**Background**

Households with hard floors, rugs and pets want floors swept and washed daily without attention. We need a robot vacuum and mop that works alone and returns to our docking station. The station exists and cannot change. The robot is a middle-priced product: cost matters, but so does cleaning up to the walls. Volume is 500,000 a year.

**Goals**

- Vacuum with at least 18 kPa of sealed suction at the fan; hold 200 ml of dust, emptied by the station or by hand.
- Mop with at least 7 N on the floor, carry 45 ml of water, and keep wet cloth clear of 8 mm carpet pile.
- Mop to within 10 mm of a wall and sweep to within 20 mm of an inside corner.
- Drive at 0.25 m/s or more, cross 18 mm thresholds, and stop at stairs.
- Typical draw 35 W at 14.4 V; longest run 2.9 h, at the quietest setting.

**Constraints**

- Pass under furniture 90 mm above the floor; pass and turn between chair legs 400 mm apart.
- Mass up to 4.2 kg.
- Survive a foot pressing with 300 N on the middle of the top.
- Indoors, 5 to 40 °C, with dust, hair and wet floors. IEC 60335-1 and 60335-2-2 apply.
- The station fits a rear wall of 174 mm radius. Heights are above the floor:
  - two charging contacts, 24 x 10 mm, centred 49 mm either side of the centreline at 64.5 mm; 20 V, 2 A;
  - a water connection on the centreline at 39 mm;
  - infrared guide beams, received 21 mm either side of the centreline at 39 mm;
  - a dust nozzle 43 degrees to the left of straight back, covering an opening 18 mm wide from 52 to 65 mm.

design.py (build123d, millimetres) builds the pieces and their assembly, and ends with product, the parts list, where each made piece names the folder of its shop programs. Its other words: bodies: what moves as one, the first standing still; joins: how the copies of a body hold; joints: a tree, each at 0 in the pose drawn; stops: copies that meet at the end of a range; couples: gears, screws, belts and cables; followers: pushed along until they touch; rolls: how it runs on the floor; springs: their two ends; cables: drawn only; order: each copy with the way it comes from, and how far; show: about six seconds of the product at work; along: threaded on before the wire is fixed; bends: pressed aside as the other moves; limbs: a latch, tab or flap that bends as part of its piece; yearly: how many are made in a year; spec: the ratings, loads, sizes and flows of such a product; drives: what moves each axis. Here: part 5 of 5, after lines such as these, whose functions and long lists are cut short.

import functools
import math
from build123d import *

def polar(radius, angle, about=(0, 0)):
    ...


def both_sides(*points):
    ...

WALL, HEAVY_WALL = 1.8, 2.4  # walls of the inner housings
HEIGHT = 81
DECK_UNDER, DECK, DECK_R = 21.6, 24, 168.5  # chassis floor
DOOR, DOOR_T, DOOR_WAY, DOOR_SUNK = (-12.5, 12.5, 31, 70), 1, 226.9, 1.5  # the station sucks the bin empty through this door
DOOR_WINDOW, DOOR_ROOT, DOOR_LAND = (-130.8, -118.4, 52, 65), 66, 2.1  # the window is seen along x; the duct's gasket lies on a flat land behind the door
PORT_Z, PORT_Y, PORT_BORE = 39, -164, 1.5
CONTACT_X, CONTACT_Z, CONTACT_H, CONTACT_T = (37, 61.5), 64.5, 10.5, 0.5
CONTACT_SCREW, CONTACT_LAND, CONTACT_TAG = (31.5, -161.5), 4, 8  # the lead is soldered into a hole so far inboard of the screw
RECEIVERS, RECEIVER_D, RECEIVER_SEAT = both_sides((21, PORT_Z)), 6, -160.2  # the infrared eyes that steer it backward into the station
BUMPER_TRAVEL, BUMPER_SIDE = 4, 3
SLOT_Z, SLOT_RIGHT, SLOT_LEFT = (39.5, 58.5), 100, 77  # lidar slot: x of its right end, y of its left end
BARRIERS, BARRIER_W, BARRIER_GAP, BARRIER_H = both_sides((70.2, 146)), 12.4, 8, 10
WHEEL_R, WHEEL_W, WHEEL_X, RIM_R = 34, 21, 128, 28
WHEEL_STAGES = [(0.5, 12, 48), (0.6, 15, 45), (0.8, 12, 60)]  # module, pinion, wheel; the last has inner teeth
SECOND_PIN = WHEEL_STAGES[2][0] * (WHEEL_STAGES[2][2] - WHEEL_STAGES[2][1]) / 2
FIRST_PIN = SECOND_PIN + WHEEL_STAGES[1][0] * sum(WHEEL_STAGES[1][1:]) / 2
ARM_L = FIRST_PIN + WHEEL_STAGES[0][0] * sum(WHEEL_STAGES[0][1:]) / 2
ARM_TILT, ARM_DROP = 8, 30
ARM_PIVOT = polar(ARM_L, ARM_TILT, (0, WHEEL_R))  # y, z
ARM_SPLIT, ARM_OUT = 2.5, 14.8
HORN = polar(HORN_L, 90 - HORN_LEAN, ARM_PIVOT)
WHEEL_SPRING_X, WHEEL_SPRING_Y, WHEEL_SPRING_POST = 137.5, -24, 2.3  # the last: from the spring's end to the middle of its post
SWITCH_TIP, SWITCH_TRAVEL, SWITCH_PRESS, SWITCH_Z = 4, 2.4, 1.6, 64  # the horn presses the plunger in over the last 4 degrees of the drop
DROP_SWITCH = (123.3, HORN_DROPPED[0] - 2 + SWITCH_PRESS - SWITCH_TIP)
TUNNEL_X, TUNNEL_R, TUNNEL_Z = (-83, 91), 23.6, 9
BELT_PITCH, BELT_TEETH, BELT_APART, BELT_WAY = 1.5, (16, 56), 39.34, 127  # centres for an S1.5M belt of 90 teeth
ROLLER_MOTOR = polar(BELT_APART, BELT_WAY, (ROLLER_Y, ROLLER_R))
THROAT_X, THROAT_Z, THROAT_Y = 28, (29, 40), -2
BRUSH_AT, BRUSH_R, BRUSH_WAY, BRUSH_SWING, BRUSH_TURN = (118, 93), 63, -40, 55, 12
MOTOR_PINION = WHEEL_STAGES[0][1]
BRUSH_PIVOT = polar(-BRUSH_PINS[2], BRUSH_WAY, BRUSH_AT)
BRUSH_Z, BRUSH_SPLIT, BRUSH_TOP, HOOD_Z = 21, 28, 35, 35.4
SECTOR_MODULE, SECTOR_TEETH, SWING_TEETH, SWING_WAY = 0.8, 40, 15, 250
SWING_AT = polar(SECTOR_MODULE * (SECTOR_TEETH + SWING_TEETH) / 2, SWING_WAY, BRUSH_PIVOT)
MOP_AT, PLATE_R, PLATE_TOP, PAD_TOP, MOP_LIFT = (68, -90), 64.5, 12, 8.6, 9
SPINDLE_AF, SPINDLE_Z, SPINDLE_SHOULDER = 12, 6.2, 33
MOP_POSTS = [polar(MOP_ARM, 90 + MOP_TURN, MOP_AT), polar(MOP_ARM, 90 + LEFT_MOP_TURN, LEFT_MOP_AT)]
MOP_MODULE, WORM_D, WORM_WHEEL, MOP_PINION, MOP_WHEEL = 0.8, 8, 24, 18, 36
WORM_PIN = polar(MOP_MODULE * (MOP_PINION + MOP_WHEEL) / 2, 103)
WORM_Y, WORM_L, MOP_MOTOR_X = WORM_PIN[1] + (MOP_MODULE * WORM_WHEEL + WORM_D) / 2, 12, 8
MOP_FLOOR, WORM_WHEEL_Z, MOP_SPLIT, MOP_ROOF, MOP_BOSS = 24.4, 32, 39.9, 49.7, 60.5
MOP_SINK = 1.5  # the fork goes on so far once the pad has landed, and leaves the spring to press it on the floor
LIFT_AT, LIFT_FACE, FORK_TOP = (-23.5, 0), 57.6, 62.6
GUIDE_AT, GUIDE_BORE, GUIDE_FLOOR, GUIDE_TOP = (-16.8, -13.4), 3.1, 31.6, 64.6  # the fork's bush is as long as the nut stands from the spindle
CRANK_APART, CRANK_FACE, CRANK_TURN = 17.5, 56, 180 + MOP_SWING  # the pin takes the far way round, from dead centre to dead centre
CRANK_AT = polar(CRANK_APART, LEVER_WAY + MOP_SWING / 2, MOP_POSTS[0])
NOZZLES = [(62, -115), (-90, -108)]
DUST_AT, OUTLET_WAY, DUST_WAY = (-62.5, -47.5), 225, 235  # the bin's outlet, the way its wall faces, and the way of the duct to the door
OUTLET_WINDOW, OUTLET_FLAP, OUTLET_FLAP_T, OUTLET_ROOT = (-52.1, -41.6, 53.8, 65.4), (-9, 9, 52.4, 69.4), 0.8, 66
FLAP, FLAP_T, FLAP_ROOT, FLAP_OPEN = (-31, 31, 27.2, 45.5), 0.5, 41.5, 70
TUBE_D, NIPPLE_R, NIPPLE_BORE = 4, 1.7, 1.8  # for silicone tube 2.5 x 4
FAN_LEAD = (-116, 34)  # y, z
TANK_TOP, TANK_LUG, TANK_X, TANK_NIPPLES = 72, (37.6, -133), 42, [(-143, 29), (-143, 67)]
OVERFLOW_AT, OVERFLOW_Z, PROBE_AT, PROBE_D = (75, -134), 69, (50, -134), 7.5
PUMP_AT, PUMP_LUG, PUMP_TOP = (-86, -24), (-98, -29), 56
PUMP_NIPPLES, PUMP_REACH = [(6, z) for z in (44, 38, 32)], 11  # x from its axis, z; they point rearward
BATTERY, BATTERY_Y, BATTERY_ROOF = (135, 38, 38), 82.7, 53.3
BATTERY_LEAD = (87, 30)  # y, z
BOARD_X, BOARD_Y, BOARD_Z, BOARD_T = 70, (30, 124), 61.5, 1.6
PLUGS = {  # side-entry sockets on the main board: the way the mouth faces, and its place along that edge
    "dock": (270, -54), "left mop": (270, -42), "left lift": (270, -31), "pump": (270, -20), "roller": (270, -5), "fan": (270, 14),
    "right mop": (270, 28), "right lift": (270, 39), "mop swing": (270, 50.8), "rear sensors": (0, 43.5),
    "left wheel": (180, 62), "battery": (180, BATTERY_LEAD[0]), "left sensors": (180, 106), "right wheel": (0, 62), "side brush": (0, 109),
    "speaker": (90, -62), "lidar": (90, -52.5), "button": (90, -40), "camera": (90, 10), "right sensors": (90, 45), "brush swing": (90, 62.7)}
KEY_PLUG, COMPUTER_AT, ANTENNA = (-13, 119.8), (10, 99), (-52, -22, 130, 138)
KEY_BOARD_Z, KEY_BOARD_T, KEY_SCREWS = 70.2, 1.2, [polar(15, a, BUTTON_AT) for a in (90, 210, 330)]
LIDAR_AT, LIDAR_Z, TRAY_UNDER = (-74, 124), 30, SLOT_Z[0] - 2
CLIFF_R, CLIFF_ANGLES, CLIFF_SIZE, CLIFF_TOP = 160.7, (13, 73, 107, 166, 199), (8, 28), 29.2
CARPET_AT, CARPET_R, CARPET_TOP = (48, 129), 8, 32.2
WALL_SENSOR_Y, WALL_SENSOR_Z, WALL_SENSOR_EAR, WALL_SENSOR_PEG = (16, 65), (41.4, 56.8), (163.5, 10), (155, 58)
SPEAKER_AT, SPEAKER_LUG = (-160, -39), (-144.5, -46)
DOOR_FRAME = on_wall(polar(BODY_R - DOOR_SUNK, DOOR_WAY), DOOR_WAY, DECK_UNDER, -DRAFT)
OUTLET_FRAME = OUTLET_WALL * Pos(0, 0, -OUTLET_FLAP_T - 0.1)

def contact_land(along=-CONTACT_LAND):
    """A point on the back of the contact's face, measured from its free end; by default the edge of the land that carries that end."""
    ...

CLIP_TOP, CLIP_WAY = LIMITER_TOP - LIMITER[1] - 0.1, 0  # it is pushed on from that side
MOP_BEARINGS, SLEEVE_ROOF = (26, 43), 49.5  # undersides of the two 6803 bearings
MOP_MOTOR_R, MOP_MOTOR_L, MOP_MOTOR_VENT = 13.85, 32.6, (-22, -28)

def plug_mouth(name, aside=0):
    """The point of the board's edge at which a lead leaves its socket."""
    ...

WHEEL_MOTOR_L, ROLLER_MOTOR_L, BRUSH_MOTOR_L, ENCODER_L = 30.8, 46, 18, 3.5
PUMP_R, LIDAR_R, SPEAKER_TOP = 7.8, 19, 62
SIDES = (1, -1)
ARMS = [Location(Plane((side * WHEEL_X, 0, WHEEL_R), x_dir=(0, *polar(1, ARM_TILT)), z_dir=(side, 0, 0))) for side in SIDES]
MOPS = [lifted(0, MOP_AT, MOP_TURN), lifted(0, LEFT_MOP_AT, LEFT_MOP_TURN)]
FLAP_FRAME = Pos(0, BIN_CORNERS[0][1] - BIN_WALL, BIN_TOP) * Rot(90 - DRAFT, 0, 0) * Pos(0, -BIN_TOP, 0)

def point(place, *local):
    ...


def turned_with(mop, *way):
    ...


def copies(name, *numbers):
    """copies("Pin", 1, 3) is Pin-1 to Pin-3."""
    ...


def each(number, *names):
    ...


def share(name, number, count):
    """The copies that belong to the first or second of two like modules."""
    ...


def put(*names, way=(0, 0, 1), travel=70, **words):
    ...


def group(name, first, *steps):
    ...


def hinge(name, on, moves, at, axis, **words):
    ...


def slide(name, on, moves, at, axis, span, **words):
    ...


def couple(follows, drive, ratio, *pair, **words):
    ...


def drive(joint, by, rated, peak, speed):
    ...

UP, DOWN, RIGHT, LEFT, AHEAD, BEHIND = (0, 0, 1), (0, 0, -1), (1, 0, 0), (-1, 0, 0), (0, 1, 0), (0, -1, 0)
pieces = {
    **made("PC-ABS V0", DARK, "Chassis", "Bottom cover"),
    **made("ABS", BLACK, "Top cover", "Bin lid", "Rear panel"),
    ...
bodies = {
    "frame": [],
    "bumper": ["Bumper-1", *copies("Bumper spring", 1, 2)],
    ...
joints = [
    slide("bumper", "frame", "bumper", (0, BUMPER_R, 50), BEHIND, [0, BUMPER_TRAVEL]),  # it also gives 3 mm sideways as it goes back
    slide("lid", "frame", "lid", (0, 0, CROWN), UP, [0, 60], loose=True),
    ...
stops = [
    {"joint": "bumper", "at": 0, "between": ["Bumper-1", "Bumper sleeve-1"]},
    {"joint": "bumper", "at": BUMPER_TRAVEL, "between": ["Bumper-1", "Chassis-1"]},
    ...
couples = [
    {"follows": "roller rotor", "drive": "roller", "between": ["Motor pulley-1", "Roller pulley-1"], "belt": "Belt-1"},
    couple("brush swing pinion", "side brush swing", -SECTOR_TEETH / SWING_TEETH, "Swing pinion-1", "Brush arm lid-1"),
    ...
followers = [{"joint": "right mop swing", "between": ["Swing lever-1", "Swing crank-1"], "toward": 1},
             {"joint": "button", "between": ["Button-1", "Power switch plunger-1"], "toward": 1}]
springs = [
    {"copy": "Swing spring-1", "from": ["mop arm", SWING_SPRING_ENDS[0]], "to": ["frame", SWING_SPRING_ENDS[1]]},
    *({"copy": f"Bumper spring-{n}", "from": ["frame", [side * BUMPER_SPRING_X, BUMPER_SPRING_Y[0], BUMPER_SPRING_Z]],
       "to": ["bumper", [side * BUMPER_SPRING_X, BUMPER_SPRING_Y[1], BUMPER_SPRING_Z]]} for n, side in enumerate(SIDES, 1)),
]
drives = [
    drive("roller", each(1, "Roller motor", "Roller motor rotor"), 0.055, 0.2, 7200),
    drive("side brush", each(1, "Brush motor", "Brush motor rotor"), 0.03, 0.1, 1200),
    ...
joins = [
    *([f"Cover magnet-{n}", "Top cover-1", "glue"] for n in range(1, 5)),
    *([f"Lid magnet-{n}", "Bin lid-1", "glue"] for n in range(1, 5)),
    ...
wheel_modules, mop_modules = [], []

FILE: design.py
for n, (hand, side, arm, mop) in enumerate(zip(("right", "left"), SIDES, ARMS, MOPS), 1):
    case, housing = f"{hand.title()} gear arm-1", f"{hand.title()} wheel housing-1"
    outward, inward = (side, 0, 0), (-side, 0, 0)
    bodies.update({
        f"{hand} wheel arm": [case, *each(n, "Motor plate", "Wheel motor", "First gear pin", "Second gear pin", "Wheel axle"), *share("Gear arm screw", n, 3), *share("Wheel motor screw", n, 2)],
        f"{hand} wheel": [*each(n, "Wheel", "Tyre"), *share("Wheel bush", n, 2)],
        f"{hand} second gear": each(n, "Second wheel gear"),
        f"{hand} first gear": each(n, "First wheel gear"),
        f"{hand} wheel rotor": each(n, "Wheel motor rotor", "Motor pinion"),
        f"{hand} drop plunger": each(n, "Wheel drop switch plunger"),
    })
    joints += [
        hinge(f"{hand} suspension", "frame", f"{hand} wheel arm", point(arm, ARM_L, 0, 0), RIGHT, range=[0, ARM_DROP], lifted=True),
        slide(f"{hand} drop plunger", "frame", f"{hand} drop plunger", (side * DROP_SWITCH[0], DROP_SWITCH[1], SWITCH_Z), BEHIND, [0, SWITCH_TRAVEL]),
        *(hinge(f"{hand} {name}", f"{hand} wheel arm", f"{hand} {name}", point(arm, x, 0, 0), RIGHT)
          for name, x in (("wheel", 0), ("second gear", SECOND_PIN), ("first gear", FIRST_PIN), ("wheel rotor", ARM_L))),
    ]
    stops += [{"joint": f"{hand} suspension", "at": 0, "between": [case, housing]}, {"joint": f"{hand} suspension", "at": ARM_DROP, "between": [case, "Chassis-1"]}]
    couples += [
        couple(f"{hand} second gear", f"{hand} wheel", WHEEL_STAGES[2][2] / WHEEL_STAGES[2][1], *each(n, "Second wheel gear", "Wheel")),
        couple(f"{hand} first gear", f"{hand} second gear", -WHEEL_STAGES[1][2] / WHEEL_STAGES[1][1], *each(n, "First wheel gear", "Second wheel gear")),
        couple(f"{hand} wheel rotor", f"{hand} first gear", -WHEEL_STAGES[0][2] / MOTOR_PINION, *each(n, "Motor pinion", "First wheel gear")),
    ]
    followers.append({"joint": f"{hand} drop plunger", "between": [f"Wheel drop switch plunger-{n}", case], "toward": -1})
    springs.append({"copy": f"Wheel spring-{n}", "from": ["frame", [side * WHEEL_SPRING_X, WHEEL_SPRING_Y, HORN[1]]], "to": [f"{hand} wheel arm", [side * WHEEL_SPRING_X, HORN[0] - WHEEL_SPRING_POST, HORN[1]]]})
    drives.append(drive(f"{hand} wheel", each(n, "Wheel motor", "Wheel motor rotor"), 0.3, 0.9, 510))
    joins += [[*each(n, "Tyre", "Wheel"), "overmould"], [*each(n, "Motor pinion", "Wheel motor rotor"), "press"],
              *([copy, f"Wheel-{n}", "press"] for copy in share("Wheel bush", n, 2)), *([copy, case, "press"] for copy in each(n, "First gear pin", "Second gear pin", "Wheel axle"))]
    wheel_modules += [
        group(f"{hand} wheel", f"Wheel-{n}", {"put": [f"Tyre-{n}"], "in_place": "poured"}, put(f"Wheel bush-{2 * n - 1}", way=outward), put(f"Wheel bush-{2 * n}", way=inward)),
        group(f"{hand} wheel motor", each(n, "Wheel motor", "Wheel motor rotor"), put(f"Motor plate-{n}", way=outward), put(share("Wheel motor screw", n, 2), f"Motor pinion-{n}", way=outward)),
        group(f"{hand} wheel module", case, put(each(n, "First gear pin", "Second gear pin"), way=inward), put(f"First wheel gear-{n}", way=inward), put(f"Second wheel gear-{n}", way=inward),
              put(f"@{hand} wheel motor", way=inward), put(share("Gear arm screw", n, 3), way=outward), put(f"@{hand} wheel", way=inward), put(f"Wheel axle-{n}", way=inward)),
        put(f"@{hand} wheel module", travel=90), put(housing), put(each(n, "Wheel drop switch", "Wheel drop switch plunger")),
    ]

    carrier, motor_way = "mop arm" if side > 0 else "frame", turned_with(mop, *LEFT)
    bodies.update({
        f"{hand} mop sleeve": [f"Mop sleeve gear-{n}", *share("Mop bearing inner ring", n, 2)],
        f"{hand} mop": each(n, "Mop spindle", "Spindle magnet", "Spindle washer", "Spindle screw", "Mop plate", "Plate washer", "Mop pad"),
        f"{hand} worm wheel": each(n, "Worm wheel"),
        f"{hand} mop rotor": each(n, "Mop motor rotor", "Worm"),
        f"{hand} lift fork": each(n, "Lift fork", "Lift nut"),
        f"{hand} lift screw": each(n, "Lift motor lead screw"),
    })
    joints += [
        hinge(f"{hand} mop spin", carrier, f"{hand} mop sleeve", point(mop, 0, 0, MOP_SPLIT), UP),
        slide(f"{hand} mop spindle", f"{hand} mop sleeve", f"{hand} mop", point(mop, 0, 0, DECK), UP, [-MOP_SINK, MOP_LIFT], lifted=True),  # it sinks only over a hollow or off the floor
        hinge(f"{hand} worm wheel", carrier, f"{hand} worm wheel", point(mop, *WORM_PIN, MOP_SPLIT), UP),
        hinge(f"{hand} mop rotor", carrier, f"{hand} mop rotor", point(mop, MOP_MOTOR_X, WORM_Y, MOP_SPLIT), motor_way),
        slide(f"{hand} mop lift", carrier, f"{hand} lift fork", point(mop, *GUIDE_AT, FORK_TOP), UP, [-MOP_SINK, MOP_LIFT]),  # it finds its zero against the guide's head
        hinge(f"{hand} lift screw", carrier, f"{hand} lift screw", point(mop, *LIFT_AT, LIFT_FACE), UP),
    ]
    stops += [{"joint": f"{hand} mop lift", "at": -MOP_SINK, "between": each(n, "Lift fork", "Mop gear case")}, {"joint": f"{hand} mop lift", "at": MOP_LIFT, "between": each(n, "Lift fork", "Fork guide")}]
    couples += [
        couple(f"{hand} worm wheel", f"{hand} mop spin", -MOP_WHEEL / MOP_PINION, *each(n, "Worm wheel", "Mop sleeve gear")),
        couple(f"{hand} mop rotor", f"{hand} worm wheel", -WORM_WHEEL, *each(n, "Worm", "Worm wheel")),
        couple(f"{hand} lift screw", f"{hand} mop lift", -360 / 0.5, *each(n, "Lift motor lead screw", "Lift nut")),
    ]
    followers.append({"joint": f"{hand} mop spindle", "between": each(n, "Spindle washer", "Lift fork"), "toward": -1})
    springs.append({"copy": f"Mop spring-{n}", "from": [f"{hand} mop", point(mop, 0, 0, SPINDLE_SHOULDER)], "to": [f"{hand} mop sleeve", point(mop, 0, 0, SLEEVE_ROOF)]})
    drives += [drive(f"{hand} mop spin", each(n, "Mop motor", "Mop motor rotor"), 0.15, 0.5, 1080), drive(f"{hand} mop lift", each(n, "Lift motor", "Lift motor lead screw"), 25, 60, 5)]
    joins += [[*each(n, a, b), how] for a, b, how in [
        ("Worm", "Mop motor rotor", "press"), ("Fork guide", "Mop gear case", "press"),
        ("Lift nut", "Lift fork", "press"), ("Spindle magnet", "Mop spindle", "glue"), ("Plate washer", "Mop plate", "glue"), ("Plate washer", "Spindle magnet", "magnet"),
        ("Mop pad", "Mop plate", "glue")]]
    joins += [[f"Mop bearing inner ring-{k}", f"Mop sleeve gear-{n}", "press"] for k in (2 * n - 1, 2 * n)]
    mop_modules += [
        group(f"{hand} mop sleeve", f"Mop sleeve gear-{n}", put(each(2 * n - 1, "Mop bearing inner ring", "Mop bearing outer ring"), way=DOWN)),
        group(f"{hand} mop motor", each(n, "Mop motor", "Mop motor rotor"), put(f"Worm-{n}", way=motor_way)),
        group(f"{hand} lift fork", f"Lift fork-{n}", put(f"Lift nut-{n}", way=DOWN)),
        group(f"{hand} spindle", f"Mop spindle-{n}", put(f"Spindle magnet-{n}", way=DOWN), put(f"Mop spring-{n}")),
        group(f"{hand} mop drive", f"Mop gear case-{n}", put(f"Worm wheel pin-{n}"), put(f"@{hand} mop sleeve"), put(f"Worm wheel-{n}"),
              put(each(2 * n, "Mop bearing inner ring", "Mop bearing outer ring")), put(f"@{hand} mop motor"),
              put(each(n, "Lift motor", "Lift motor lead screw")), put(f"Mop gear lid-{n}"), put(share("Mop case screw", n, 3)), put(f"@{hand} lift fork"), put(f"Fork guide-{n}"),
              put(f"@{hand} spindle", way=DOWN), put(f"Spindle washer-{n}"), put(f"Spindle screw-{n}")),
        put(f"@{hand} mop drive", travel=80),
    ]

order = [
    {"put": ["Chassis-1"]},
    put(copies("Cliff sensor", 1, 5)),
    group("caster roller", "Caster roller-1", put("Caster pin-1", way=RIGHT)),
    group("caster", "Caster fork-1", put("@caster roller", way=DOWN)),
    put("Caster bush-1"), put("@caster", way=DOWN), put("Caster stem-1"),
    put(each(1, "Brush swing motor", "Brush swing motor shaft")), put(copies("Swing motor screw", 1, 2), way=DOWN),
    group("brush motor", each(1, "Brush motor", "Brush motor rotor"), put("Brush arm lid-1", way=DOWN), put(copies("Brush motor screw", 1, 2), "Motor pinion-3", way=DOWN)),
    group("brush drive", "Brush arm-1", put("Brush bush-1", copies("Brush gear pin", 1, 2)), put("Brush shaft-1"), put("Brush gear-2"), put("Brush gear-1"),
          put("@brush motor"), put(copies("Brush arm screw", 1, 2))),
    group("swing pinion", "Swing pinion-1", put("Torque limiter-1")),
    put("@brush drive", way=DOWN), put("@swing pinion", way=DOWN), {"put": ["Pinion clip-1"], "path": [[*polar(5, CLIP_WAY), 0], [0, 0, -70]]},
    group("roller cap", "Roller cap-1", put(each(1, "Idle bearing inner ring", "Idle bearing outer ring"), way=LEFT)),
    group("roller", "Roller core-1", put("Roller vanes-1", way=RIGHT, travel=175), put("Bristle row-1", way=(0, *polar(1, 100))), put("Bristle row-2", way=(0, *polar(1, 280))),
          put("@roller cap", way=RIGHT)),
    group("roller module", "Roller housing-1", put(each(1, "Drive bearing inner ring", "Drive bearing outer ring"), way=LEFT), put("@roller", way=DOWN),
          put(each(1, "Roller motor", "Roller motor rotor"), way=(0, *polar(1, BELT_WAY))), put(copies("Roller motor screw", 1, 2), way=LEFT), put("Roller pulley-1", "Motor pulley-1", way=LEFT),
          {"put": ["Belt-1"], "in_place": "wound"},  # the belt is endless, and goes on together with its pulleys
          put("Belt cover-1", way=LEFT), put(copies("Belt cover screw", 1, 2), way=LEFT), put("Bellows-1", way=BEHIND)),
    put("@roller module", travel=90),
    *wheel_modules,
    put(copies("Wheel housing screw", 1, 6), copies("Switch screw", 1, 2), copies("Wheel spring", 1, 2)),
    put(each(1, "Mop swing motor", "Mop swing motor shaft")), put("Swing motor cap-1"), put(copies("Motor cap screw", 1, 2), "Swing crank-1"),
    *mop_modules,
    put("Swing lever-1"), put("Lever screw-1", "Post stay-1", "Post washer-1"), put(copies("Post screw", 1, 2), copies("Stay screw", 1, 2)), put("Swing spring-1"),
    put("Fan ring-1"), put(each(1, "Fan", "Fan impeller")), put("Fan ring-2"),
    group("fan cover", "Fan cover-1", put("Filter gasket-1", way=AHEAD)),
    put("@fan cover"), put("Exhaust duct-1"),
    group("dust duct", "Dust duct-1", put("Dust gasket-1", way=(*polar(-1, OUTLET_WAY), 0)), put("Dust gasket-2", way=(*polar(1, DOOR_WAY), 0))),
    put("@dust duct"), put(copies("Duct screw", 1, 5)),
    group("tank", "Water tank-1", put("Tank lid-1"), put("Level probe-1"), put("Check valve-1", way=LEFT)),
    put("@tank"), put("Water pump-1", "Speaker-1"), put(copies("Unit screw", 1, 3)),
    group("rear panel", "Rear panel-1",
          *({"put": [f"Charging contact-{n}"], "turn": {"at": [side * contact_land()[0], contact_land()[1], CONTACT_Z], "axis": list(UP), "angle": -25 * side},
             "path": [[-5 * side, 1, 0], [0, 40, 0]]} for n, side in enumerate(SIDES, 1)),
          put(copies("Contact screw", 1, 2), copies("Dock receiver", 1, 2), way=AHEAD)),
    put("@rear panel", way=BEHIND), put(copies("Panel screw", 1, 2)),
    put(each(1, "Wall sensor", "Wall sensor window")), put("Wall sensor screw-1"),
    put(each(1, "Lidar", "Lidar head")), put(copies("Lidar screw", 1, 3)), put("Nose weight-1"), put(copies("Weight screw", 1, 2)),
    put(copies("Bumper light barrier", 1, 2), "Carpet sensor-1"), put("Lidar tray-1"), put(copies("Tray screw", 1, 3)),
    put("Sensor hood-1"), put("Camera-1", "Antenna-1", copies("Hood screw", 1, 3)), put(copies("Camera screw", 1, 2)),
    put("Heat spreader-1"), put("Thermal pad-1"), put("Main board-1"), put(copies("Board screw", 1, 4)),
    group("button board", "Button board-1", put(each(1, "Power switch", "Power switch plunger"))),
    group("top cover", "Top cover-1", put(copies("Cover magnet", 1, 4)), put("Button-1", way=DOWN), put("@button board", way=DOWN), put(copies("Button board screw", 1, 3), way=DOWN),
          put("Dust door-1", way=(*polar(1, DOOR_WAY), 0))),
    put("@top cover"), put(copies("Top cover screw", 1, 6), way=DOWN),
    group("bumper", "Bumper-1", put(copies("Bumper spring", 1, 2), way=BEHIND)),
    put("@bumper", way=AHEAD, travel=190), put(copies("Bumper sleeve", 1, 2), way=DOWN), put(copies("Bumper screw", 1, 2), way=DOWN),
    put("Battery foam-1", way=DOWN), put("Battery-1", way=DOWN), put("Bottom cover-1", way=DOWN), put(copies("Bottom cover screw", 1, 6), way=DOWN),
    group("guard", "Roller guard-1", put("Guard lip-1", way=DOWN)),
    put("@guard", way=DOWN),
    group("side brush", ["Brush hub-1", *copies("Bristle tuft", 1, 3)], {"put": ["Side brush-1"], "in_place": "poured"}),
    put("@side brush", way=DOWN), put("Brush hub screw-1", way=DOWN), put("Brush cap-1", way=DOWN),
    *(step for n in (1, 2) for step in (group(f"mop {n}", f"Mop plate-{n}", put(f"Plate washer-{n}"), put(f"Mop pad-{n}", way=DOWN)), put(f"@mop {n}", way=DOWN))),
    group("bin cover", "Bin cover-1", put("Bin seal-1", way=DOWN)),
    group("bin", "Dust bin-1", put("Inlet flap-1", "Filter-1"), put("Outlet flap-1", way=(*polar(1, OUTLET_WAY), 0)), put("@bin cover")),
    put("@bin"),
    group("lid", "Bin lid-1", put(copies("Lid magnet", 1, 4), way=DOWN)),
    put("@lid"),
]


def cleaning(seconds, **moves):
    """The right mop turns clockwise, so that the floor's drag helps the spring to hold it out."""
    spun = {"roll": 60 * seconds, "roller": 500 * seconds, "side brush": 400 * seconds, "right mop spin": -300 * seconds, "left mop spin": 300 * seconds, "lidar": 360 * seconds, "fan": 720 * seconds}
    return {"move": {**spun, **{name.replace("_", " "): value for name, value in moves.items()}}, "seconds": 1.5, "steady": True}


def flap_limb(name, frame, flap, thick, root, most):
    """The free part of a rubber flap, which bends outward below its glued strip."""
    along = Vector(point(frame, -1, 0, 0)) - Vector(point(frame, 0, 0, 0))
    return {"name": name.lower(), "of": f"{name}-1", "box": [[flap[0] - 1, flap[2] - 1, -1], [flap[1] + 1, root, thick + 1]],
            "at": point(frame, 0, root, thick), "axis": list(along), "range": [0, most]}


def run(diameter, finish, leaves, way, arrives, body="frame", from_point=-1):
    """A cable or tube along a way of points; its last points ride on a body."""
    points = [Vector(p) for p in way]
    turns = [(b - a).normalized() + (c - b).normalized() for a, b, c in zip(points, points[1:], points[2:])]
    carriers = ["frame"] * (len(way) + from_point) + [body] * -from_point
    return {"d": diameter, "finish": finish,
            "through": [[on, list(p), list(Vector(t).normalized())] for on, p, t in zip(carriers, points, [leaves, *turns, arrives])]}


def lead(plug, diameter, way, arrives, aside=0, finish="black rubber", **rides):
    """A lead from a socket of the main board."""
    return run(diameter, finish, (*polar(1, PLUGS[plug][0]), 0), [(*plug_mouth(plug, aside), PLUG_Z), *way], arrives, **rides)


def sensor_lead(plug, aside, way, arrives=DOWN):
    return lead(plug, 1.4, way, arrives, aside, "grey rubber")


def tube(leaves, way, arrives):
    return run(TUBE_D, "clear", leaves, way, arrives)


PLUG_Z = BOARD_Z + 4
cliff_tops = [(*polar(CLIFF_R, a), CLIFF_TOP) for a in CLIFF_ANGLES]
barrier_sides = [(x - math.copysign(BARRIER_W / 2, x), y, DECK + 8) for x, y in BARRIERS]
mop_terminals = [point(mop, MOP_MOTOR_X + MOP_MOTOR_L, WORM_Y, MOP_SPLIT) for mop in MOPS]
lift_terminals = [point(mop, LIFT_AT[0] - 5, LIFT_AT[1], DECK + 4.5) for mop in MOPS]
pump_inlet, *pump_outlets = [(PUMP_AT[0] + x, PUMP_AT[1] - PUMP_REACH, z) for x, z in PUMP_NIPPLES]
tank_outlet, tank_inlet = [(TANK_X - 6, y, z) for y, z in TANK_NIPPLES]
contact_tags = [(x, y, CONTACT_Z) for x, y in both_sides((CONTACT_SCREW[0] - CONTACT_TAG, CONTACT_SCREW[1] + 1.2))]
receiver_tops = [(x - math.copysign(3, x), RECEIVER_SEAT + 1.5, z + 5) for x, z in RECEIVERS]
probe_side = (PROBE_AT[0] - 5, PROBE_AT[1], TANK_TOP + 2.4)
wheel_motor_x = WHEEL_X + ARM_SPLIT - WALL - WHEEL_MOTOR_L - ENCODER_L

#   BATT   14.4 V from the pack through a 12 A fuse. The station's 20 V, 2 A come in by the dock leads to a BQ24650 charger: 1.8 A up to 16.8 V, with no help from the controller.
#   VBAT   BATT behind the main switch, which the button closes and the controller holds; 7 A with everything running, none when it is off.
#   +5V    3 A step-down converter, from VBAT or the station: computer module, lidar, camera, carpet sensor, voice amplifier.
#   +3V3   1 A regulator: controller, encoders, cliff and wall sensors, light barriers, dock receivers, button board.
# Drivers and inputs, each on the socket and lead of its name; pulse width keeps the 12 V motors at their voltage:
#   one DRV8870 bridge each, with its current limit: wheels 1.6 A, roller 3 A, mops 2 A, side brush 0.5 A; mop lifts, mop swing and brush swing 0.33 A.
#   The controller reads the encoders, and the current of roller, mops and side brush, and stops what jams. The wheel sockets also carry the drop switches.
#   pump: a low-side MOSFET behind a 0.2 A self-resetting fuse. Fan: 3.8 A on doubled pins, its own driver, PWM in and tacho out.
#   cliff and wall sensors: converter inputs. Light barriers, carpet sensor, dock receivers, level probe: logic inputs. The pack's thermistor goes to the charger.
#   Lidar (serial), camera (USB), microphones and antenna go to the computer module. Speaker: PAM8302.
#   The button is the stop: on it, a drop switch or a cliff sensor the controller turns off all drives. No axis has a brake; worms and lead screws hold themselves.
cables = [
    *(run(d, finish, LEFT, [(-BOARD_X - 2, BATTERY_LEAD[0] + aside, BOARD_Z + 6.5), (-84, BATTERY_LEAD[0] + aside, 50), (-BATTERY[0] / 2, BATTERY_LEAD[0] + aside, BATTERY_LEAD[1])], RIGHT)
      for d, finish, aside in ((2, "black rubber", -4), (1.2, "white rubber", 0), (2, "red rubber", 4))),
    lead("dock", 1.8, [(-9.5, 6, 66), (55.5, 1, 53.5), (83.5, -17.5, 60.5), (70, -46.5, 64), (43, -75, 71), (41.5, -118, 49), (24.5, -138.5, 57),
                       (14, -152, 58.5), contact_tags[0]], RIGHT, 2),
    lead("dock", 1.8, [(-67, 0.5, 68), (-76, -15.5, 62), (-77.5, -48, 49), (-70, -63.5, 45.5), (-66, -76, 55.5), (-44, -89, 71), (-21, -123, 73),
                       (-10.5, -149.5, 73), contact_tags[1]], LEFT, -2, "red rubber"),
    *(lead(f"{hand} wheel", 2.4, [(side * 78, 58.5, 63), (side * 86.5, 53, 51.5), (side * wheel_motor_x, ARM_PIVOT[0], ARM_PIVOT[1] + 7.5)], (side, 0, 0), -2, body=f"{hand} wheel arm")
      for hand, side in zip(("right", "left"), SIDES)),
    *(sensor_lead(f"{hand} wheel", 4, [(side * 94, 49, 65), (side * (DROP_SWITCH[0] - 5.6), DROP_SWITCH[1] - 7, SWITCH_Z)], (side, 0, 0)) for hand, side in zip(("right", "left"), SIDES)),
    lead("roller", 2.6, [(-20, 13, 55), (TUNNEL_X[0] + 2 + ROLLER_MOTOR_L + ENCODER_L, *ROLLER_MOTOR)], LEFT, body="roller housing"),
    lead("fan", 2.6, [(36, 5, 60), (76, -15, 54), (79, -50, 57), (80.5, -66, 60), (76, -83, 71.5), (42.5, -87, 74.5), (40.5, -108, 69), (47, -113, 47), (41.5, -115.5, 36),
                      (20.5, *FAN_LEAD)], LEFT),
    lead("side brush", 1.8, [(85, 113, 64), (*BRUSH_PIVOT, BRUSH_TOP + BRUSH_MOTOR_L)], DOWN, body="brush arm"),
    lead("brush swing", 2, [(76.5, 135.5, 64), (84.5, 120.5, 60.5), (62.5, 95, 57), (70, 83, 60.5), (*polar(5, SWING_WAY, SWING_AT), 68)], (*polar(-1, SWING_WAY), 0)),
    lead("mop swing", 2, [(73.5, -4, 46), (CRANK_AT[0], CRANK_AT[1] + 6, DECK + 4.5)], (0, -1, -0.8)),
    # the leads of the swinging mop cross over its pivot
    lead("right mop", 2, [(67.5, -5.5, 67), (*MOP_POSTS[0], 68), (126, -84, 66), (131, -94, 48), mop_terminals[0]], turned_with(MOPS[0], *LEFT), body="mop arm", from_point=-3),
    lead("right lift", 2, [(62, 2, 70), (84, -24.5, 68.5), (*MOP_POSTS[0], 70.6), (95, -67, 70), (59, -65, 69), (43, -71, 61), (42, -71, 38), lift_terminals[0]],
         turned_with(MOPS[0], 1, 0, -1.2), body="mop arm", from_point=-5),
    lead("left mop", 2, [(-79.5, 8.5, 70.5), (-94, -10, 63.5), mop_terminals[1]], turned_with(MOPS[1], *LEFT)),
    lead("left lift", 2, [(-52, 3.5, 68.5), (-69.5, -9, 65.5), (-79, -21, 62.5), (-84, -65, 52), (-85, -104.5, 54), (-82, -119.5, 41.5), lift_terminals[1]],
         turned_with(MOPS[1], 1, 0, -1.2)),
    lead("pump", 1.8, [(-19, 1.5, 71), (-52.5, -9, 41), (-74.5, -3.5, 32), (PUMP_AT[0], PUMP_AT[1] + PUMP_R, 40)], BEHIND),
    lead("speaker", 1.6, [(-73, 135.5, 65.5), (-91.5, 129.5, 65.5), (-142.5, 57.5, 66.5), (-148, -8, 73.5), (*SPEAKER_AT, SPEAKER_TOP)], DOWN),
    lead("lidar", 2, [(-73, 136, 63), (-92, 101, 61), (-98, 94, 40), (*polar(LIDAR_R, 210, LIDAR_AT), LIDAR_Z + 2)], (*polar(-1, 210), 0)),
    lead("camera", 2.4, [(5, 137, 66), (0, 150, 66)], AHEAD),
    lead("button", 1.6, [(-26, 138, 67), (KEY_PLUG[0], KEY_PLUG[1] + 3.7, KEY_BOARD_Z - 2.2)], BEHIND),
    run(1.1, "grey rubber", AHEAD, [(COMPUTER_AT[0] - 12, COMPUTER_AT[1] + 13, BOARD_Z + 5.3), (-10.5, 124.5, 63.5), (ANTENNA[1], sum(ANTENNA[2:]) / 2, SLOT_Z[1] + 1.7)], LEFT),
    sensor_lead("right sensors", -6, [(50.5, 132.5, 63.5), (60.5, 130.5, 57), (59, 128, 47.5), (CARPET_AT[0] + 4, CARPET_AT[1] - 3, CARPET_TOP)]),
    sensor_lead("right sensors", -2, [(92, 115, 70), (127, 81, 70), (156, 56, WALL_SENSOR_Z[1])]),
    sensor_lead("right sensors", 0, [(76, 127, 62), (93, 115.5, 62.5), (116, 102, 53.5), (139, 88, 44), (150, 75.5, 39.5), (152, 49, 39), cliff_tops[0]]),
    sensor_lead("right sensors", 4, [(63.5, 131.5, 51.5), (64.5, 128, 42.5), (57.5, 130.5, 35), (55.5, 140.5, 32.5), barrier_sides[0]], RIGHT),
    sensor_lead("right sensors", 6, [(63.5, 133, 63), (72, 130, 48.5), (69.5, 136.5, 34), (51.5, 150.5, 36), cliff_tops[1]]),
    sensor_lead("left sensors", 5, [(-81, 96, 48.5), (-73.5, 103, 28), (-61.5, 110.5, 25.5), (-50, 115.5, 30), (-45, 121, 33.5), (-42.5, 130, 36), cliff_tops[2]]),
    sensor_lead("left sensors", 2, [(-84.5, 99, 54.5), (-78.5, 99, 28.5), (-70.5, 109, 26.5), (-54.5, 108, 28), (-41.5, 113.5, 32), (-43, 132, 28.5), barrier_sides[1]], LEFT),
    sensor_lead("left sensors", -1, [(-104.5, 91, 68.5), (-148.5, 61.5, 62), cliff_tops[3]]),
    sensor_lead("left sensors", -4, [(-87.5, 81.5, 66), (-103.5, -20.5, 67.5), (-119, -39, 61), cliff_tops[4]]),
    sensor_lead("rear sensors", 2, [(86, 20, 71.5), (79, -49.5, 64), (79.5, -82.5, 73), (50, -91, 75.5), (43, -118, 72.5), (38.5, -129, 74), probe_side], RIGHT),
    sensor_lead("rear sensors", 0, [(78.5, 33.5, 64.5), (79, -42.5, 65.5), (43.5, -74, 60.5), (41.5, -99.5, 56), (37.5, -124.5, 58.5), (33.5, -152.5, 54), receiver_tops[0]]),
    sensor_lead("rear sensors", -2, [(79.5, 31.5, 70), (78.5, -52, 69.5), (43, -72, 70), (36, -101, 73.5), (14.5, -132, 73), (-5, -150, 73), receiver_tops[1]]),
    # water: from the port to the tank in a ready-bent tube, on to the pump, and to a nozzle over each pad
    tube(AHEAD, [(0, PORT_Y + 7, PORT_Z), (2.5, -148.5, 42.5), (12, -146, 55.5), (19, -144, 63), tank_inlet], RIGHT),
    tube(LEFT, [tank_outlet, (19, -143.5, 32.5), (2, -149.5, 34.5), (-5, -150, 38.5), (-16, -146.5, 52.5), (-27.5, -137, 60.5), (-45, -112.5, 59), (-52, -98, 59),
                (-53.5, -94.5, 58.5), (-68.5, -58, 48.5), pump_inlet], AHEAD),
    tube(BEHIND, [pump_outlets[0], (-66.5, -57, 41), (-58.5, -69, 44), (-46.5, -78, 54), (-42.5, -95.5, 71), (-33.5, -129.5, 68.5), (-13, -145.5, 69), (10.5, -146, 69.5),
                  (32.5, -132.5, 70), (42, -117, 62), (51.5, -113.5, 53.5), (*NOZZLES[0], DECK + 7)], DOWN),
    tube(BEHIND, [pump_outlets[1], (-74, -55.5, 39), (-77.5, -74.5, 51.5), (-76.5, -93, 54), (-82.5, -103.5, 52), (-87.5, -108, 45), (*NOZZLES[1], DECK + 7)], DOWN),
]

product = {
    "name": "Robot vacuum and mop",
    "yearly": 500000,
    "pieces": pieces,
    "bodies": bodies,
    "joins": joins,
    "joints": joints,
    "stops": stops,
    "couples": couples,
    "followers": followers,
    "springs": springs,
    "drives": drives,
    "limbs": [flap_limb("Inlet flap", FLAP_FRAME, FLAP, FLAP_T, FLAP_ROOT, FLAP_OPEN), flap_limb("Outlet flap", OUTLET_FRAME, OUTLET_FLAP, OUTLET_FLAP_T, OUTLET_ROOT, 60),
              flap_limb("Dust door", DOOR_FRAME, DOOR, DOOR_T, DOOR_ROOT, 60)],
    "bends": [["Bellows-1", other] for other in each(1, "Dust bin", "Inlet flap", "Chassis")],
    "rolls": {"along": [0, 1, 0], "wheels": [["right wheel", "Tyre-1"], ["left wheel", "Tyre-2"], ["caster roller", "Caster roller-1"]]},
    "cables": cables,
    "order": order,
    "show": [
        cleaning(1.5),
        cleaning(3, side_brush_swing=BRUSH_SWING, mop_swing_crank=CRANK_TURN),
        cleaning(4.5, side_brush_swing=0, mop_swing_crank=0),
        cleaning(6, right_mop_lift=MOP_LIFT, left_mop_lift=MOP_LIFT, bumper=BUMPER_TRAVEL),
        {"move": {"right mop lift": 0, "left mop lift": 0, "bumper": 0}, "seconds": 1},
    ],
    "spec": {"size": [352, 351, HEIGHT], "grams": 3700, "volts": 14.4, "watts": 35, "run_hours": 2.9,
             "flows": [{"of": "air", "in": [0, 10, sum(THROAT_Z) / 2], "out": [0, -45, 50], "open": {"inlet flap": FLAP_OPEN}, "bore": 9},  # from the roller to the filter
                       {"of": "air", "in": [0, -76, 65], "out": [-130, -100, 50], "bore": 8},  # from the filter through the fan to the vents
                       {"of": "air", "in": [-30, -35, 32], "out": point(DOOR_FRAME, 0, 54, 8), "open": {"outlet flap": 60, "dust door": 60}, "bore": 5}]},  # from the bin to the station
}
